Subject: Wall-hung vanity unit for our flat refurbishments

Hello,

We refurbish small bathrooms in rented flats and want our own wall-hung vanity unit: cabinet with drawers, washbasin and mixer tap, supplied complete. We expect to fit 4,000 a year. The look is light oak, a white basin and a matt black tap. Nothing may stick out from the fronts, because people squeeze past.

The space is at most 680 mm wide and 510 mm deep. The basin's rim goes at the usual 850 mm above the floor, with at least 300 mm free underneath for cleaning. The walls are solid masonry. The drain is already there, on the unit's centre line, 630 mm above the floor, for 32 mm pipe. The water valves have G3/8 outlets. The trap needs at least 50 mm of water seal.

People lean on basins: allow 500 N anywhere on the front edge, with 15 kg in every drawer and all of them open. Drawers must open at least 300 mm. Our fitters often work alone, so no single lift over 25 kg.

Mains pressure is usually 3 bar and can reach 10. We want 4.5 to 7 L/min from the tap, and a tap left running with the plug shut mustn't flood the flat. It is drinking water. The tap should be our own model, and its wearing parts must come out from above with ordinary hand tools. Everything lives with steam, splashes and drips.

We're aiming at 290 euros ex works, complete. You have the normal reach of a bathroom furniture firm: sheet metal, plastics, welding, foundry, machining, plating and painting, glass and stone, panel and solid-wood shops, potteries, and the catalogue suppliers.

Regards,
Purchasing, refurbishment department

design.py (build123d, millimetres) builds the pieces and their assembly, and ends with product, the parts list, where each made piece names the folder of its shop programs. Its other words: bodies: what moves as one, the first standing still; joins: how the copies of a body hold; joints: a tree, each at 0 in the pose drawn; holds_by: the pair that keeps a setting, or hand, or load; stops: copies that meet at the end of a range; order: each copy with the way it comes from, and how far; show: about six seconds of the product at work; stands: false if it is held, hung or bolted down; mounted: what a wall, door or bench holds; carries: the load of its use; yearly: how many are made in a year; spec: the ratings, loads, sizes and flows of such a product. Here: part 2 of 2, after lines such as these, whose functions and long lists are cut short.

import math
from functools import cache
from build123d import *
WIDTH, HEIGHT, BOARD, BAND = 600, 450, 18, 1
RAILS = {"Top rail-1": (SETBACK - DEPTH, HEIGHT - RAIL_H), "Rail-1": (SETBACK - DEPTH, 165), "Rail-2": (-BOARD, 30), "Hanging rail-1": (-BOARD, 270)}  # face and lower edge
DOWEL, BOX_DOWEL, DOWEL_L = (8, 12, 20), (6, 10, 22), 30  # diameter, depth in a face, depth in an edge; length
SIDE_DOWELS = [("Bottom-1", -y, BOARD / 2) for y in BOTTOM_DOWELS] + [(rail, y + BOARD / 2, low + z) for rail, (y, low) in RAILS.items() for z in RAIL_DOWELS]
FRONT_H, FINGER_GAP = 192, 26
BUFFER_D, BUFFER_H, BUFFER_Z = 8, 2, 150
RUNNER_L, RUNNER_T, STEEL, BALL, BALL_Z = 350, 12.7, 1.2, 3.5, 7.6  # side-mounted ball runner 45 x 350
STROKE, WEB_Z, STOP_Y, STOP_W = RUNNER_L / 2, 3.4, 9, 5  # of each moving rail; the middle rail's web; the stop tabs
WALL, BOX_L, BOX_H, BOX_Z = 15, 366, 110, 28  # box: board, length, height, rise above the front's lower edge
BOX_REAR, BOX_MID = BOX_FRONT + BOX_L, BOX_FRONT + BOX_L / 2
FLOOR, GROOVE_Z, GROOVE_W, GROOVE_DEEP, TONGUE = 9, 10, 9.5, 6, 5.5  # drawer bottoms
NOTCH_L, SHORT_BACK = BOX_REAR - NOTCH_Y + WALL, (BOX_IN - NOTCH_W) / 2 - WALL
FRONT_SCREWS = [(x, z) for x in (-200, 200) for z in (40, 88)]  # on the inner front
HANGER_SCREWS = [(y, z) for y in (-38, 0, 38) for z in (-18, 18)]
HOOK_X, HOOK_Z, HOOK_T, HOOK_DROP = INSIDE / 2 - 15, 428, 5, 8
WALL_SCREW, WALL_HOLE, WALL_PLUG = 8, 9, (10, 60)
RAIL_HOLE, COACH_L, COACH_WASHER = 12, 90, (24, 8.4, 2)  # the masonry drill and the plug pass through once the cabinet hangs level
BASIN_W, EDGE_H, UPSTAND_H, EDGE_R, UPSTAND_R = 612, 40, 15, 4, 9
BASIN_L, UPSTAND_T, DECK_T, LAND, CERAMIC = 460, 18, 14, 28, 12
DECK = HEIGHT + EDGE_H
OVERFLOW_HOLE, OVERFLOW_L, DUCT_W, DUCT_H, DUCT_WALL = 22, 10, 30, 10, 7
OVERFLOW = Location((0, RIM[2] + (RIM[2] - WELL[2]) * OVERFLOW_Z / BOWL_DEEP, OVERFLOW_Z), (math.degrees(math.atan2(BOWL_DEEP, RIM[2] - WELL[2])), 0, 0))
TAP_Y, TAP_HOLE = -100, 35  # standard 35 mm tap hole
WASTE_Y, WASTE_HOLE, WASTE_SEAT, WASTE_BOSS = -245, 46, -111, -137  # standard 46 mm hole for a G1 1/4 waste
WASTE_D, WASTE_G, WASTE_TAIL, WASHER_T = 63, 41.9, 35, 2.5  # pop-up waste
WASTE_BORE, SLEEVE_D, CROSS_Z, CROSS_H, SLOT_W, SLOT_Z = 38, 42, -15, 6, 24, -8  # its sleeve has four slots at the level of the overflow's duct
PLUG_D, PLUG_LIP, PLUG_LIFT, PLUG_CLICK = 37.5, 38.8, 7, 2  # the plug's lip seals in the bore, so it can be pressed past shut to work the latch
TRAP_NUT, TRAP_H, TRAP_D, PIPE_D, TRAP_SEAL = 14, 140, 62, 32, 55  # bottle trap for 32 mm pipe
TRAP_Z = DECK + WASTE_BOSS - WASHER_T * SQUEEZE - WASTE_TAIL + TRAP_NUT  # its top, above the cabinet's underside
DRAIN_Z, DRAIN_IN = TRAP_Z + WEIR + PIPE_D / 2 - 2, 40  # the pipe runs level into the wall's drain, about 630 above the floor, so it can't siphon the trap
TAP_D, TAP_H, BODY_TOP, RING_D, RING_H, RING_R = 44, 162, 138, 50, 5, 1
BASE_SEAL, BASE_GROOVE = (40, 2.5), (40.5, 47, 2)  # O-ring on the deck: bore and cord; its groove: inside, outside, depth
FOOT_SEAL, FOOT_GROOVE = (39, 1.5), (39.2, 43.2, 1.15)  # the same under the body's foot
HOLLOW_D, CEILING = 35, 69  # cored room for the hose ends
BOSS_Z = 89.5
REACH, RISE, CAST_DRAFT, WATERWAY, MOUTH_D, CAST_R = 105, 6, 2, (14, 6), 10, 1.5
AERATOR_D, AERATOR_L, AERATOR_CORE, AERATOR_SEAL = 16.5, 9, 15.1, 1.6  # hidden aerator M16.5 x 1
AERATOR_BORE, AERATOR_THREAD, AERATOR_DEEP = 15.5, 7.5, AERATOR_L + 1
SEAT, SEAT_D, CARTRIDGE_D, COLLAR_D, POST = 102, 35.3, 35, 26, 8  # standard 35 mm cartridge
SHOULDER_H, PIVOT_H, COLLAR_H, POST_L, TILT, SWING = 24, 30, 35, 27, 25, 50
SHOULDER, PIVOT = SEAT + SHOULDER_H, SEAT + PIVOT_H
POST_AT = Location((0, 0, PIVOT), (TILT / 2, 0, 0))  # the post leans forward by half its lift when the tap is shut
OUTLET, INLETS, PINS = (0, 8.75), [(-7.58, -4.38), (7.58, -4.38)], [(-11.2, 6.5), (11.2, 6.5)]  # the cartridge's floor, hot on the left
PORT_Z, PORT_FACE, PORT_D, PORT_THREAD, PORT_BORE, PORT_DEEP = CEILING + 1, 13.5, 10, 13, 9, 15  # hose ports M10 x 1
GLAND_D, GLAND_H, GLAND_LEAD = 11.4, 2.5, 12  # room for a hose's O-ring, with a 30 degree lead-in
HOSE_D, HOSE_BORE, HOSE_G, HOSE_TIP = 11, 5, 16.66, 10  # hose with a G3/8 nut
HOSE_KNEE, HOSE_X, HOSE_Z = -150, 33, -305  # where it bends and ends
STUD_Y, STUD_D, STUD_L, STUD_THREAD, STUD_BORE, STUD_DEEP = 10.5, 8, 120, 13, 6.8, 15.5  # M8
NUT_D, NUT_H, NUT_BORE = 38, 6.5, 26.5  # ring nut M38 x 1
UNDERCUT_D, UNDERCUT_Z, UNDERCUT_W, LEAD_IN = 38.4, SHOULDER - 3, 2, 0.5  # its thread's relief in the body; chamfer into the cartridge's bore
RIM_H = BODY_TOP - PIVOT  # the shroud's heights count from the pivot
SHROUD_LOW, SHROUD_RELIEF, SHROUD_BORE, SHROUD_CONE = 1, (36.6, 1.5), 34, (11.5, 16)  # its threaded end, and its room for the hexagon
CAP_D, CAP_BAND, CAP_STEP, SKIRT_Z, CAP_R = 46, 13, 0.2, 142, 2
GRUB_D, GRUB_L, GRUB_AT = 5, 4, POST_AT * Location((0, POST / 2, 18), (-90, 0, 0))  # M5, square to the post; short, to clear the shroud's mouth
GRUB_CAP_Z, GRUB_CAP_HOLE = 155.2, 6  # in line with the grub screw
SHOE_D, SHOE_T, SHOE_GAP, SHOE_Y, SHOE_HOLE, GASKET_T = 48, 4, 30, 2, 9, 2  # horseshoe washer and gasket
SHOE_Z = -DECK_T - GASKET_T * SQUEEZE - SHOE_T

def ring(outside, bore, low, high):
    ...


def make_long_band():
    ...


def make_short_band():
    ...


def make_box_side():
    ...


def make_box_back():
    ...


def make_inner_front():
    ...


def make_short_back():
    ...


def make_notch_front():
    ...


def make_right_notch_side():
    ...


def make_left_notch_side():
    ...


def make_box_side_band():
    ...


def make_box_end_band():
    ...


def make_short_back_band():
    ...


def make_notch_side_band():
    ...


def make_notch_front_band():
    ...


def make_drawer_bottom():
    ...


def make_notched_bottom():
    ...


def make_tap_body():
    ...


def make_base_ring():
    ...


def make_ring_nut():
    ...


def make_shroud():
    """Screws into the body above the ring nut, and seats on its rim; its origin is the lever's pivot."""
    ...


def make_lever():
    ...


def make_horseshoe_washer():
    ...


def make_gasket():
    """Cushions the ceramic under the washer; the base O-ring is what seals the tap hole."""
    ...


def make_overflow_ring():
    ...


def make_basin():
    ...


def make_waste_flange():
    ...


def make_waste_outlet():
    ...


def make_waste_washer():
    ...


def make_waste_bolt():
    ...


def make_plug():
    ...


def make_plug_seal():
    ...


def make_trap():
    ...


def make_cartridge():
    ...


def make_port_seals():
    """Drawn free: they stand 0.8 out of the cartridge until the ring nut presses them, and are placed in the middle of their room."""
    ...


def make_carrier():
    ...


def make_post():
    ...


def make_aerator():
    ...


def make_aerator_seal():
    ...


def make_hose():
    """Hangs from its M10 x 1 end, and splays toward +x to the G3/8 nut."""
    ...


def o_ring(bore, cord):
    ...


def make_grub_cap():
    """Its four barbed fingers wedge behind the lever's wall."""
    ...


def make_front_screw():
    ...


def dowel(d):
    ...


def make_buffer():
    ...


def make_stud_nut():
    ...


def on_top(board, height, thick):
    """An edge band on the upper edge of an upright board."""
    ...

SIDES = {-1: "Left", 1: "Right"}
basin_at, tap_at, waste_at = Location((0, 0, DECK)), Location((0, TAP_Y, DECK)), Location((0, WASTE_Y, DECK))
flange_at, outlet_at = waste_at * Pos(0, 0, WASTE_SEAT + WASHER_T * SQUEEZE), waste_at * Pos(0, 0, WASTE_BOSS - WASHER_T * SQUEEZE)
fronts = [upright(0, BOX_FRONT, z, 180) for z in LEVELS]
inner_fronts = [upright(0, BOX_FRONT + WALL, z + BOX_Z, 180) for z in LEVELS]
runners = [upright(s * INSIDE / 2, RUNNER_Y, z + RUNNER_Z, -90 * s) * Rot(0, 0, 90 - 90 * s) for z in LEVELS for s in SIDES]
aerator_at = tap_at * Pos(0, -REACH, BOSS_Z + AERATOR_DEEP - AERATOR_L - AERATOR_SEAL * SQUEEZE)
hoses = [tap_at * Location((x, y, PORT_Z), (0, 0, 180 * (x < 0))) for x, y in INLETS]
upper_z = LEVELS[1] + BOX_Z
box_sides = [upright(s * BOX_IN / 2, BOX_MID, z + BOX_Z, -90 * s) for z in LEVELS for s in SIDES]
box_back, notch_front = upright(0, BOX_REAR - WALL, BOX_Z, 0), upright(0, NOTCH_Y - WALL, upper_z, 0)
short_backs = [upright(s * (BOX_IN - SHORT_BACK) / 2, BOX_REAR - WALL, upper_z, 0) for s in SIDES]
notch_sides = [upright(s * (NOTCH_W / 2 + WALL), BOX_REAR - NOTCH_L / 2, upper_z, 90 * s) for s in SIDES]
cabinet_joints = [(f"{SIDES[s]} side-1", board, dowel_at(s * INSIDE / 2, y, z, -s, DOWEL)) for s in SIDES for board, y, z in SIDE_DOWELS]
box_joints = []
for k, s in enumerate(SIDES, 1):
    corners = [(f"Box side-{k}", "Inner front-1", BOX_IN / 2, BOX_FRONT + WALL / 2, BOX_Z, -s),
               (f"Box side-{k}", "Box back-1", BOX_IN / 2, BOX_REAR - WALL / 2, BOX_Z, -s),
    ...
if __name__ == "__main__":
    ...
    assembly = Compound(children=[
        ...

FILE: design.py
        *[at * Location((0, z, -BOARD / 2), (turn, 0, 0)) * make_long_band() for at in fronts for z, turn in ((BAND, 90), (FRONT_H - BAND, -90))],  # Long band
        *[at * Location((s * (WIDTH / 2 - BAND), FRONT_H / 2, -BOARD / 2), (0, 90 * s, 90)) * make_short_band() for at in fronts for s in SIDES],  # Short band

        *[at * Location((s * (WIDTH - BOARD) / 2, BUFFER_Z, 0), (180, 0, 0)) * make_buffer() for at in fronts for s in SIDES],  # Buffer
        *[at * make_inner_front() for at in inner_fronts],  # Inner front
        *[at * Pos(x, y) * make_front_screw() for at in inner_fronts for x, y in FRONT_SCREWS],  # Front screw
        *[at * make_box_side() for at in box_sides],  # Box side
        box_back * make_box_back(),  # Box back-1
        Location((0, BOX_MID, BOX_Z + GROOVE_Z + FLOOR)) * make_drawer_bottom(),  # Drawer bottom-1
        *[at * make_short_back() for at in short_backs],  # Short back
        notch_sides[0] * make_left_notch_side(),  # Left notch side-1
        notch_sides[1] * make_right_notch_side(),  # Right notch side-1
        notch_front * make_notch_front(),  # Notch front-1
        *[on_top(at, BOX_H, WALL) * make_box_side_band() for at in box_sides],  # Box side band
        *[on_top(at, BOX_H, WALL) * make_box_end_band() for at in (*inner_fronts, box_back)],  # Box end band
        *[on_top(at, BOX_H, WALL) * make_short_back_band() for at in short_backs],  # Short back band
        *[on_top(at, BOX_H, WALL) * make_notch_side_band() for at in notch_sides],  # Notch side band
        on_top(notch_front, BOX_H, WALL) * make_notch_front_band(),  # Notch front band-1
        Location((0, BOX_MID, upper_z + GROOVE_Z + FLOOR)) * make_notched_bottom(),  # Notched bottom-1
        *[at * dowel(BOX_DOWEL[0]) for _, _, at in box_joints],  # Box dowel
        basin_at * make_basin(),  # Basin-1
        basin_at * OVERFLOW * make_overflow_ring(),  # Overflow ring-1
        flange_at * make_waste_flange(),  # Waste flange-1
        flange_at * make_waste_bolt(),  # Waste bolt-1
        flange_at * make_plug(),  # Plug-1
        flange_at * make_plug_seal(),  # Plug seal-1
        *[waste_at * Pos(0, 0, z) * make_waste_washer() for z in (WASTE_SEAT, WASTE_BOSS - WASHER_T)],  # Waste washer
        outlet_at * make_waste_outlet(),  # Waste outlet-1
        Location((0, WASTE_Y, TRAP_Z)) * make_trap(),  # Trap-1
        tap_at * make_tap_body(),  # Tap body-1
        tap_at * make_base_ring(),  # Base ring-1
        tap_at * Pos(0, 0, BASE_GROOVE[2] / 2) * o_ring(*BASE_SEAL),  # Base seal-1
        tap_at * Pos(0, 0, RING_H - FOOT_GROOVE[2] / 2) * o_ring(*FOOT_SEAL),  # Foot seal-1
        tap_at * Pos(0, 0, SEAT) * make_cartridge(),  # Cartridge-1
        tap_at * Pos(0, 0, SEAT + 0.4) * make_port_seals(),  # Port seals-1
        tap_at * Pos(0, 0, SEAT) * make_carrier(),  # Carrier-1
        tap_at * POST_AT * Pos(0, 0, -PIVOT_H) * make_post(),  # Post-1
        tap_at * Pos(0, 0, SHOULDER) * make_ring_nut(),  # Ring nut-1
        tap_at * Pos(0, 0, PIVOT) * make_shroud(),  # Shroud-1
        tap_at * make_lever(),  # Lever-1
        tap_at * GRUB_AT * Pos(0, 0, GRUB_L) * ring(GRUB_D, 0, -GRUB_L, 0),  # Grub screw-1
        tap_at * Location((0, CAP_D / 2, GRUB_CAP_Z), (-90, 0, 0)) * make_grub_cap(),  # Grub cap-1
        aerator_at * make_aerator(),  # Aerator-1
        aerator_at * make_aerator_seal(),  # Aerator seal-1
        *[at * make_hose() for at in hoses],  # Hose
        *[at * Pos(0, 0, GLAND_H / 2) * o_ring(PORT_BORE - 0.5, 1.5) for at in hoses],  # Hose seal
        tap_at * Pos(0, STUD_Y, CEILING + STUD_THREAD - 2) * ring(STUD_D, 0, -STUD_L, 0),  # Stud-1
        tap_at * Pos(0, 0, SHOE_Z + SHOE_T) * make_gasket(),  # Gasket-1
        tap_at * Pos(0, 0, SHOE_Z) * make_horseshoe_washer(),  # Horseshoe washer-1
        tap_at * Location((0, STUD_Y, SHOE_Z), (180, 0, 0)) * make_stud_nut(),  # Stud nut-1
    ])


def made(material, finish, *names, **more):
    return {name: {"folder": name.lower().replace(" ", "_"), "material": material, "finish": finish, **more} for name in names}


def bought(name, material, finish, **more):
    return {"bought": name, "material": material, "finish": finish, **more}


def thread(male, d, pitch, low, high, x=0, y=0):
    return {"male": male, "d": d, "pitch": pitch, "from": [x, y, low], "to": [x, y, high]}


def copies(name, count, batch=0):
    """So many copies of a piece: the first so many, or a later batch."""
    return [f"{name}-{batch * count + k + 1}" for k in range(count)]


def put(names, way, travel):
    return {"put": [names] if isinstance(names, str) else names, "from": way, "travel": travel}


def slide(body, on, k, **more):
    return {"name": body, "type": "slide", "on": on, "moves": body, "at": list((runners[k] * Pos(0, 0, RUNNER_T / 2)).position), "axis": FRONT, "range": [0, STROKE], **more}


def box_dowels(face, edge=""):
    return [f"Box dowel-{k}" for k, (a, b, _) in enumerate(box_joints, 1) if a == face and b.startswith(edge)]


def group(name, steps, way, travel):
    """Built aside, then put in."""
    return [{"group": name, "steps": steps}, put("@" + name, way, travel)]


def banded(board):
    """The steps that give a loose board the band on its upper edge."""
    return [{"put": [board]}, put(BANDS[board], ABOVE, 10)]


def put_banded(board, way, travel):
    return group(board.lower(), banded(board), way, travel)


def named(steps):
    return [name for step in steps for name in (named(step["steps"]) if "group" in step else step["put"]) if name[0] != "@"]

def side_steps(k, side, way):
    """A loose side is banded, and gets its hanger, runners and dowels."""
    steps = [{"put": [f"{side} side-1"]}, put(f"Foot band-{k + 1}", BELOW, 10), put(f"Side band-{k + 1}", FRONT, 10),
             put([f"{side} hanger-1", f"Hook-{k + 1}"], way, 30), put(copies("Hanger screw", len(HANGER_SCREWS), k), way, 45)]
    for n in (k, k + 2):
        steps += [put([f"Cabinet rail-{n + 1}", f"Middle rail-{n + 1}"], way, 20), put(copies("Runner screw", 3, n), way, 30)]
    return steps + [put(copies("Dowel", len(SIDE_DOWELS), k), way, 35)]


def drawer_steps(n):
    """Closes box n (0 is the lower one) with its sides, and adds the rails and the banded front."""
    steps = put_banded(f"Inner front-{n + 1}", FRONT, 20)
    for k, way in ((2 * n, LEFT), (2 * n + 1, RIGHT)):
        steps += [put(box_dowels(f"Box side-{k + 1}"), way, 35), *put_banded(f"Box side-{k + 1}", way, 20), put([f"Drawer rail-{k + 1}", f"Release lever-{k + 1}"], way, 20), put(copies("Box screw", 3, k), way, 25)]
    low, high = copies("Long band", 2, n)
    right, left = copies("Short band", 2, n)
    front = [{"put": [f"Front-{n + 1}"]}, put(left, LEFT, 10), put(right, RIGHT, 10), put(low, BELOW, 10), put(high, ABOVE, 10), put(copies("Buffer", 2, n), REAR, 10)]
    return steps + [*group(f"front {n + 1}", front, FRONT, 20), put(copies("Front screw", 4, n), REAR, 35)]


LEFT, RIGHT, FRONT, REAR, BELOW, ABOVE = [-1, 0, 0], [1, 0, 0], [0, -1, 0], [0, 1, 0], [0, 0, -1], [0, 0, 1]
RUNNER = "soft-close ball runner 45 x 350, full extension, with end stops and release lever, 35 kg"
HANGS = "adjustable hanger for base cabinets, 100 kg each"
CARTRIDGE = "mixer ceramic cartridge 35 mm, post 8 square"
AERATOR = "hidden tap aerator M16.5x1, pressure-compensating, 5.7 L/min at 3 bar, with seal"
CLICK = "click-clack plug with spring latch, silicone seal and M6 centre bolt"

BANDS = dict(zip([*list(RAILS)[1:], *copies("Box side", 4), *copies("Inner front", 2), "Box back-1", *copies("Short back", 2), "Left notch side-1", "Right notch side-1", "Notch front-1"],
                 [*copies("Rail band", 3), *copies("Box side band", 4), *copies("Box end band", 3), *copies("Short back band", 2), *copies("Notch side band", 2), "Notch front band-1"]))
lower_steps = [{"put": ["Drawer bottom-1"]}, *put_banded("Box back-1", REAR, 20), *drawer_steps(0)]
upper_steps = banded("Notch front-1")
for side, way in (("Left notch side-1", LEFT), ("Right notch side-1", RIGHT)):
    upper_steps += [put(box_dowels(side, "Notch"), way, 35), *put_banded(side, way, 20), put(box_dowels(side, "Short"), way, 35)]
upper_steps += [put("Notched bottom-1", FRONT, NOTCH_L + 10), *put_banded("Short back-1", LEFT, SHORT_BACK + 20), *put_banded("Short back-2", RIGHT, SHORT_BACK + 20), *drawer_steps(1)]
cabinet_steps = [*side_steps(0, "Left", RIGHT), *group("bottom", [{"put": ["Bottom-1"]}, put("Bottom band-1", FRONT, 10)], RIGHT, 30), put("Top rail-1", RIGHT, 30),
                 *[step for rail in RAILS if rail in BANDS for step in put_banded(rail, RIGHT, 30)], *group("right side", side_steps(1, "Right", LEFT), RIGHT, 30)]
ring_steps = [{"put": ["Base ring-1"]}, put("Foot seal-1", ABOVE, 10), put("Base seal-1", BELOW, 10)]
tap_steps = [{"put": ["Tap body-1"]}, put(["Cartridge-1", "Carrier-1", "Post-1", "Port seals-1"], ABOVE, 45), put("Ring nut-1", ABOVE, 40),
             put("Shroud-1", ABOVE, 30), put("Lever-1", list(Plane(POST_AT).z_dir), 30), put("Grub screw-1", list(Plane(GRUB_AT).z_dir), 25), put("Grub cap-1", REAR, 10),
             put(["Aerator-1", "Aerator seal-1"], BELOW, 20), put("Stud-1", BELOW, 85), *group("base ring", ring_steps, BELOW, 55)]
# The hoses are screwed in on the bench, and bend to pass the tap hole one after the other
hose_steps = [step for k in (1, 2) for step in group(f"hose {k}", [{"put": [f"Hose-{k}"]}, put(f"Hose seal-{k}", ABOVE, 15)], BELOW, 140)]
basin_steps = [{"put": ["Basin-1"]}, *group("tap", tap_steps + hose_steps, ABOVE, 290), put("Gasket-1", BELOW, 40), put("Horseshoe washer-1", BELOW, 40), put("Stud nut-1", BELOW, 40),
               put("Overflow ring-1", list(Plane(OVERFLOW).z_dir), 20), put("Waste washer-1", ABOVE, 20), put("Waste flange-1", ABOVE, 135),
               put("Waste washer-2", BELOW, 20), put("Waste outlet-1", BELOW, 20), put(["Waste bolt-1", "Plug-1", "Plug seal-1"], ABOVE, 70)]
lower, upper = ("runner 1", "runner 2", "lower drawer"), ("runner 3", "runner 4", "upper drawer")
pivot = [0, TAP_Y, DECK + PIVOT]

product = {
    "name": "Wall-hung vanity unit with two drawers, basin and mixer",
    "yearly": 4000,
    "pieces": {
        **made("MDF", "oak", "Left side", "Right side", "Bottom", "Top rail", "Rail", "Hanging rail", "Front", "Inner front", "Box side", "Box back", "Short back",
               "Left notch side", "Right notch side", "Notch front", "Drawer bottom", "Notched bottom"),
        **made("ABS", "oak", "Side band", "Foot band", "Bottom band", "Long band", "Short band", "Box side band", "Box end band", "Short back band", "Notch side band", "Notch front band"),
        **made("ABS", "oak", "Rail band", folder="bottom_band"),
        **made("brass CC770S", "black paint", "Tap body", threads=[
            thread(False, NUT_D, 1, UNDERCUT_Z + UNDERCUT_W, BODY_TOP), thread(False, STUD_D, 1.25, CEILING, CEILING + STUD_THREAD, 0, STUD_Y),
            thread(False, AERATOR_D, 1, BOSS_Z, BOSS_Z + AERATOR_THREAD, 0, -REACH), *[thread(False, PORT_D, 1, PORT_Z + GLAND_H, PORT_Z + PORT_THREAD, *at) for at in INLETS]]),
        **made("brass C360", "brass", "Ring nut", threads=[thread(True, NUT_D, 1, 0, NUT_H)]),
        **made("brass C360", "black paint", "Shroud", threads=[thread(True, NUT_D, 1, SHROUD_LOW, RIM_H - SHROUD_RELIEF[1])]),
        **made("zinc", "black paint", "Lever", "Base ring"),
        **made("ABS", "chrome", "Overflow ring"),
        **made("structural steel S355", "zinc steel", "Horseshoe washer"),
        **made("rubber EPDM", "black rubber", "Gasket"),
        "Basin": bought("glazed ceramic vanity basin 610 x 460, tap hole 35, waste hole 46, with overflow", "ceramic", "white enamel", grams=16000),
        "Waste flange": bought("slotted basin waste flange 63", "brass", "chrome", grams=75),
        "Waste outlet": bought("basin waste outlet G1 1/4", "brass", "chrome", grams=190, threads=[thread(True, WASTE_G, 2.309, -WASTE_TAIL, -18), thread(False, 6, 1, -10, -4)]),
        "Waste washer": bought("waste washer 62 x 42 x 2.5", "rubber EPDM", "black rubber", grams=5),
        "Waste bolt": bought(CLICK, "stainless steel 304", "stainless steel", grams=20, threads=[thread(True, 6, 1, -52, CROSS_Z)]),
        "Plug": bought(CLICK, "brass", "chrome", grams=50),
        "Plug seal": bought(CLICK, "silicone", "black rubber", grams=2),
        # The trap's cup, sliding tubes, nuts and washers are fitted one by one, and drawn as one body
        "Trap": bought("bottle trap G1 1/4 to 32 mm pipe, 55 mm water seal, with straight wall pipe and cone washers", "PP", "white plastic", grams=150, threads=[thread(False, WASTE_G, 2.309, -TRAP_NUT, 0)]),
        "Cartridge": bought(CARTRIDGE, "pom", "white plastic", grams=35),
        "Port seals": bought(CARTRIDGE, "rubber", "black rubber", grams=0.7, flexible=True),
        "Carrier": bought(CARTRIDGE, "pom", "grey plastic", grams=4.5),
        "Post": bought(CARTRIDGE, "brass", "brass", grams=12),
        "Aerator": bought(AERATOR, "pom", "grey plastic", grams=1.6, threads=[thread(True, AERATOR_D, 1, 0.5, 5)]),
        "Aerator seal": bought(AERATOR, "rubber", "black rubber", grams=0.3),
        "Hose": bought("braided tap hose M10x1 to G3/8, 350 long, 16 bar", "stainless steel 304", "stainless steel", grams=85,  # liner, braid and brass ends as one
                       threads=[thread(True, PORT_D, 1, GLAND_H, HOSE_TIP), thread(False, HOSE_G, 1.337, HOSE_Z - 33, HOSE_Z - 24, HOSE_X)]),
        "Hose seal": {"bought": "ORING 8.5x1.5", "material": "rubber EPDM"},
        "Grub cap": bought("hole plug 6 mm, flat head 8.5, panel 0.8 to 2.5", "pa66", "black plastic", grams=0.21),
        "Base seal": {"bought": "ORING 40x2.5", "material": "rubber EPDM"},
        "Foot seal": {"bought": "ORING 39x1.5", "material": "rubber EPDM"},
        "Grub screw": {"bought": "ISO4026 M5x4", "material": "stainless steel 304", "finish": "stainless steel"},  # set in thread-locker
        "Stud": {"bought": "ROD M8x120"},  # set in thread-locker
        "Stud nut": bought("serrated flange nut M8, class 8, zinc plated, DIN 6923", "steel, class 8", "zinc steel", grams=7.86, threads=[thread(False, STUD_D, 1.25, 0, 8)]),
        "Cabinet rail": bought(RUNNER, "zinc steel", "zinc steel", grams=204),
        "Middle rail": bought(RUNNER, "zinc steel", "zinc steel", grams=193),
        "Drawer rail": bought(RUNNER, "zinc steel", "zinc steel", grams=155),
        "Release lever": bought(RUNNER, "pom", "black plastic", grams=0.5, flexible=True),
        "Left hanger": bought(HANGS, "PA6-GF30", "white plastic", grams=150),  # a steel frame in a plastic case, drawn as a block
        "Right hanger": bought(HANGS, "PA6-GF30", "white plastic", grams=150),
        "Hook": bought(HANGS, "zinc steel", "zinc steel", grams=12),  # two screws in the case set its height and reach; it is drawn fixed
        "Wall plate": bought("wall rail for the hangers of a 600 cabinet, 554 x 70 x 4", "zinc steel", "zinc steel", grams=1260),
        "Wall plug": bought("nylon wall plug 10 x 60, for masonry", "PA6", "grey plastic", grams=3.5),
        "Dowel": bought("wood dowel 8 x 30, beech, fluted", "beech", "beech", grams=1),
        "Box dowel": bought("wood dowel 6 x 30, beech, fluted", "beech", "beech", grams=0.6),
        "Buffer": {"bought": "FOOT 8x2"},
        "Wall screw": {"bought": "WOOD 8x80"},
        "Coach screw": bought("coach screw DIN 571, 8 x 90", "zinc steel", "zinc steel", grams=33, threads=[thread(True, WALL_SCREW, -3.6, -COACH_L, -BOARD - COACH_WASHER[2])]),
        "Coach washer": bought("large or penny washer ISO7093 M8, 24 x 2, zinc steel", "mild steel", "zinc steel", grams=6.2),
        "Hanger screw": {"bought": "WOOD 4x28"},
        "Front screw": bought("washer-head chipboard screw 4 x 28, head 15", "zinc steel", "zinc steel", grams=3.5, threads=[thread(True, 4, -1.8, -28, 0)]),
        "Runner screw": {"bought": "WOOD 4x16"},
        "Box screw": {"bought": "WOOD 4x14"},
    },
    "bodies": {
        "cabinet": ["Left side-1"],
        **{f"runner {k}": [f"Middle rail-{k}"] for k in (1, 2, 3, 4)},
        "lower drawer": named(lower_steps),
        "upper drawer": named(upper_steps),
        "carrier": ["Carrier-1"], "lever": ["Post-1", "Lever-1", "Grub screw-1", "Grub cap-1"], "plug": ["Plug-1", "Plug seal-1"],
    },
    "joins": [
        *[[f"{name}-{k}", board, "glue"] for name, joints in (("Dowel", cabinet_joints), ("Box dowel", box_joints)) for k, joint in enumerate(joints, 1) for board in joint[:2]],
        *[[band, f"Front-{n + 1}", "glue"] for n in (0, 1) for name in ("Long band", "Short band", "Buffer") for band in copies(name, 2, n)],
        *[[f"{name}-{k}", f"{side} side-1", "glue"] for k, side in enumerate(SIDES.values(), 1) for name in ("Side band", "Foot band")],
        *[[band, board, "glue"] for board, band in BANDS.items()],
        *[[bottom, side, "glue"] for n, bottom in enumerate(("Drawer bottom-1", "Notched bottom-1")) for side in copies("Box side", 2, n)],
        *[["Basin-1", other, "glue"] for other in ("Left side-1", "Right side-1", "Overflow ring-1")],  # on a bed of silicone that isn't drawn
        *[[f"Release lever-{k}", f"Drawer rail-{k}", "press"] for k in (1, 2, 3, 4)],  # riveted in by the runner's maker
        *[[hook, "Wall plate-1", "rests"] for hook in copies("Hook", 2)],
        ["Bottom band-1", "Bottom-1", "glue"], ["Grub cap-1", "Lever-1", "snap"],
    ],
    "joints": [
        # A drawer's two middle rails roll out together with it, a spring and damper shut it, and it comes out when both release levers are pressed
        slide("runner 1", "cabinet", 0), slide("lower drawer", "runner 1", 0), slide("runner 2", "cabinet", 1, after={"runner 1": STROKE}),
        slide("runner 3", "cabinet", 2), slide("upper drawer", "runner 3", 2), slide("runner 4", "cabinet", 3, after={"runner 3": STROKE}),
        # The friction of the cartridge's discs holds the lever, and the latch in the bolt's head holds the plug up or down; neither is drawn
        {"name": "heat", "type": "hinge", "on": "cabinet", "moves": "carrier", "at": pivot, "axis": ABOVE, "range": [-SWING, SWING], "holds_by": ["Carrier-1", "Cartridge-1"]},
        {"name": "flow", "type": "hinge", "on": "carrier", "moves": "lever", "at": pivot, "axis": LEFT, "range": [0, TILT], "holds_by": ["Post-1", "Carrier-1"]},
        {"name": "plug", "type": "slide", "on": "cabinet", "moves": "plug", "at": [0, WASTE_Y, DECK + WASTE_SEAT], "axis": BELOW, "range": [0, PLUG_LIFT + PLUG_CLICK], "holds_by": ["Plug-1", "Waste bolt-1"]},
    ],
    "stops": [
        *[{"joint": f"runner {k}", "at": STROKE, "between": [f"Middle rail-{k}", f"Cabinet rail-{k}"]} for k in (1, 2, 3, 4)],
        *[{"joint": joint, "at": STROKE, "between": [f"Release lever-{k}", f"Middle rail-{k}"]} for joint, k in (("lower drawer", 1), ("upper drawer", 3))],
    ],
    "order": [
        {"put": copies("Wall plug", 4)}, put("Wall plate-1", FRONT, 20), put(copies("Wall screw", 4), FRONT, 90),
        {"group": "cabinet", "steps": cabinet_steps}, {"put": ["@cabinet"], "path": [[0, 0, HOOK_DROP + 1], [0, -90, 0]]},
        put(copies("Wall plug", 2, 2), FRONT, 90), put(copies("Coach washer", 2), FRONT, 10), put(copies("Coach screw", 2), FRONT, 100),
        *group("basin", basin_steps, ABOVE, 320), {"put": ["Trap-1"], "path": [[0, 0, -16], [0, -70, 0], [0, 0, -152], [0, -430, 0]]},
        *group("lower drawer", lower_steps, FRONT, BOX_L + 20), *group("upper drawer", upper_steps, FRONT, BOX_L + 20),
    ],
    "show": [
        {"move": {"flow": TILT, "plug": PLUG_LIFT + PLUG_CLICK}, "seconds": 0.7}, {"move": {"heat": -SWING, "plug": PLUG_LIFT}, "seconds": 0.6}, {"move": {"heat": SWING}, "seconds": 0.8},
        {"move": {"heat": 0, "flow": 0, "plug": PLUG_LIFT + PLUG_CLICK, **dict.fromkeys(lower, STROKE)}, "seconds": 1.3},
        {"move": {"plug": 0, **dict.fromkeys(lower, 0), **dict.fromkeys(upper, STROKE)}, "seconds": 1.5}, {"move": dict.fromkeys(upper, 0), "seconds": 1.3},
    ],
    "carries": [{"on": ["Drawer bottom-1"], "newtons": 200}, {"on": ["Notched bottom-1"], "newtons": 200}, {"on": ["Basin-1"], "newtons": 600}],
    "stands": False,
    # The wall holds the screws through their plugs; the hooks hang behind the plate's lip, and the rear edges bear on the wall
    "mounted": ["Wall plate-1", *copies("Wall screw", 4), *copies("Coach screw", 2)],
    "spec": {
        "size": [BASIN_W, None, HEIGHT + EDGE_H + TAP_H],
        "loads": [{"joint": "flow", "newtons": 150}, {"in": "Tap body-1", "bar": 16}],
        "mates": [["Waste outlet-1", "G1 1/4"], ["Hose-1", "G3/8"], ["Hose-2", "G3/8"]],
        "flows": [{"of": "water", "bar": 10, "in": [x + math.copysign(HOSE_X, x), TAP_Y + y, DECK + PORT_Z + HOSE_Z - 20], "out": [0, TAP_Y - REACH, DECK + BOSS_Z + 1],
                   "open": {"flow": TILT}, "shut": {"flow": 0}, "bore": HOSE_BORE} for x, y in INLETS]
        + [{"of": "water", "bar": 0.02, "in": [round(v) for v in (basin_at * OVERFLOW * Pos(0, 0, -CERAMIC - DUCT_H / 2)).position], "out": [0, -15, DRAIN_Z], "open": {"plug": PLUG_LIFT}, "bore": DUCT_H - 2}],
    },
}
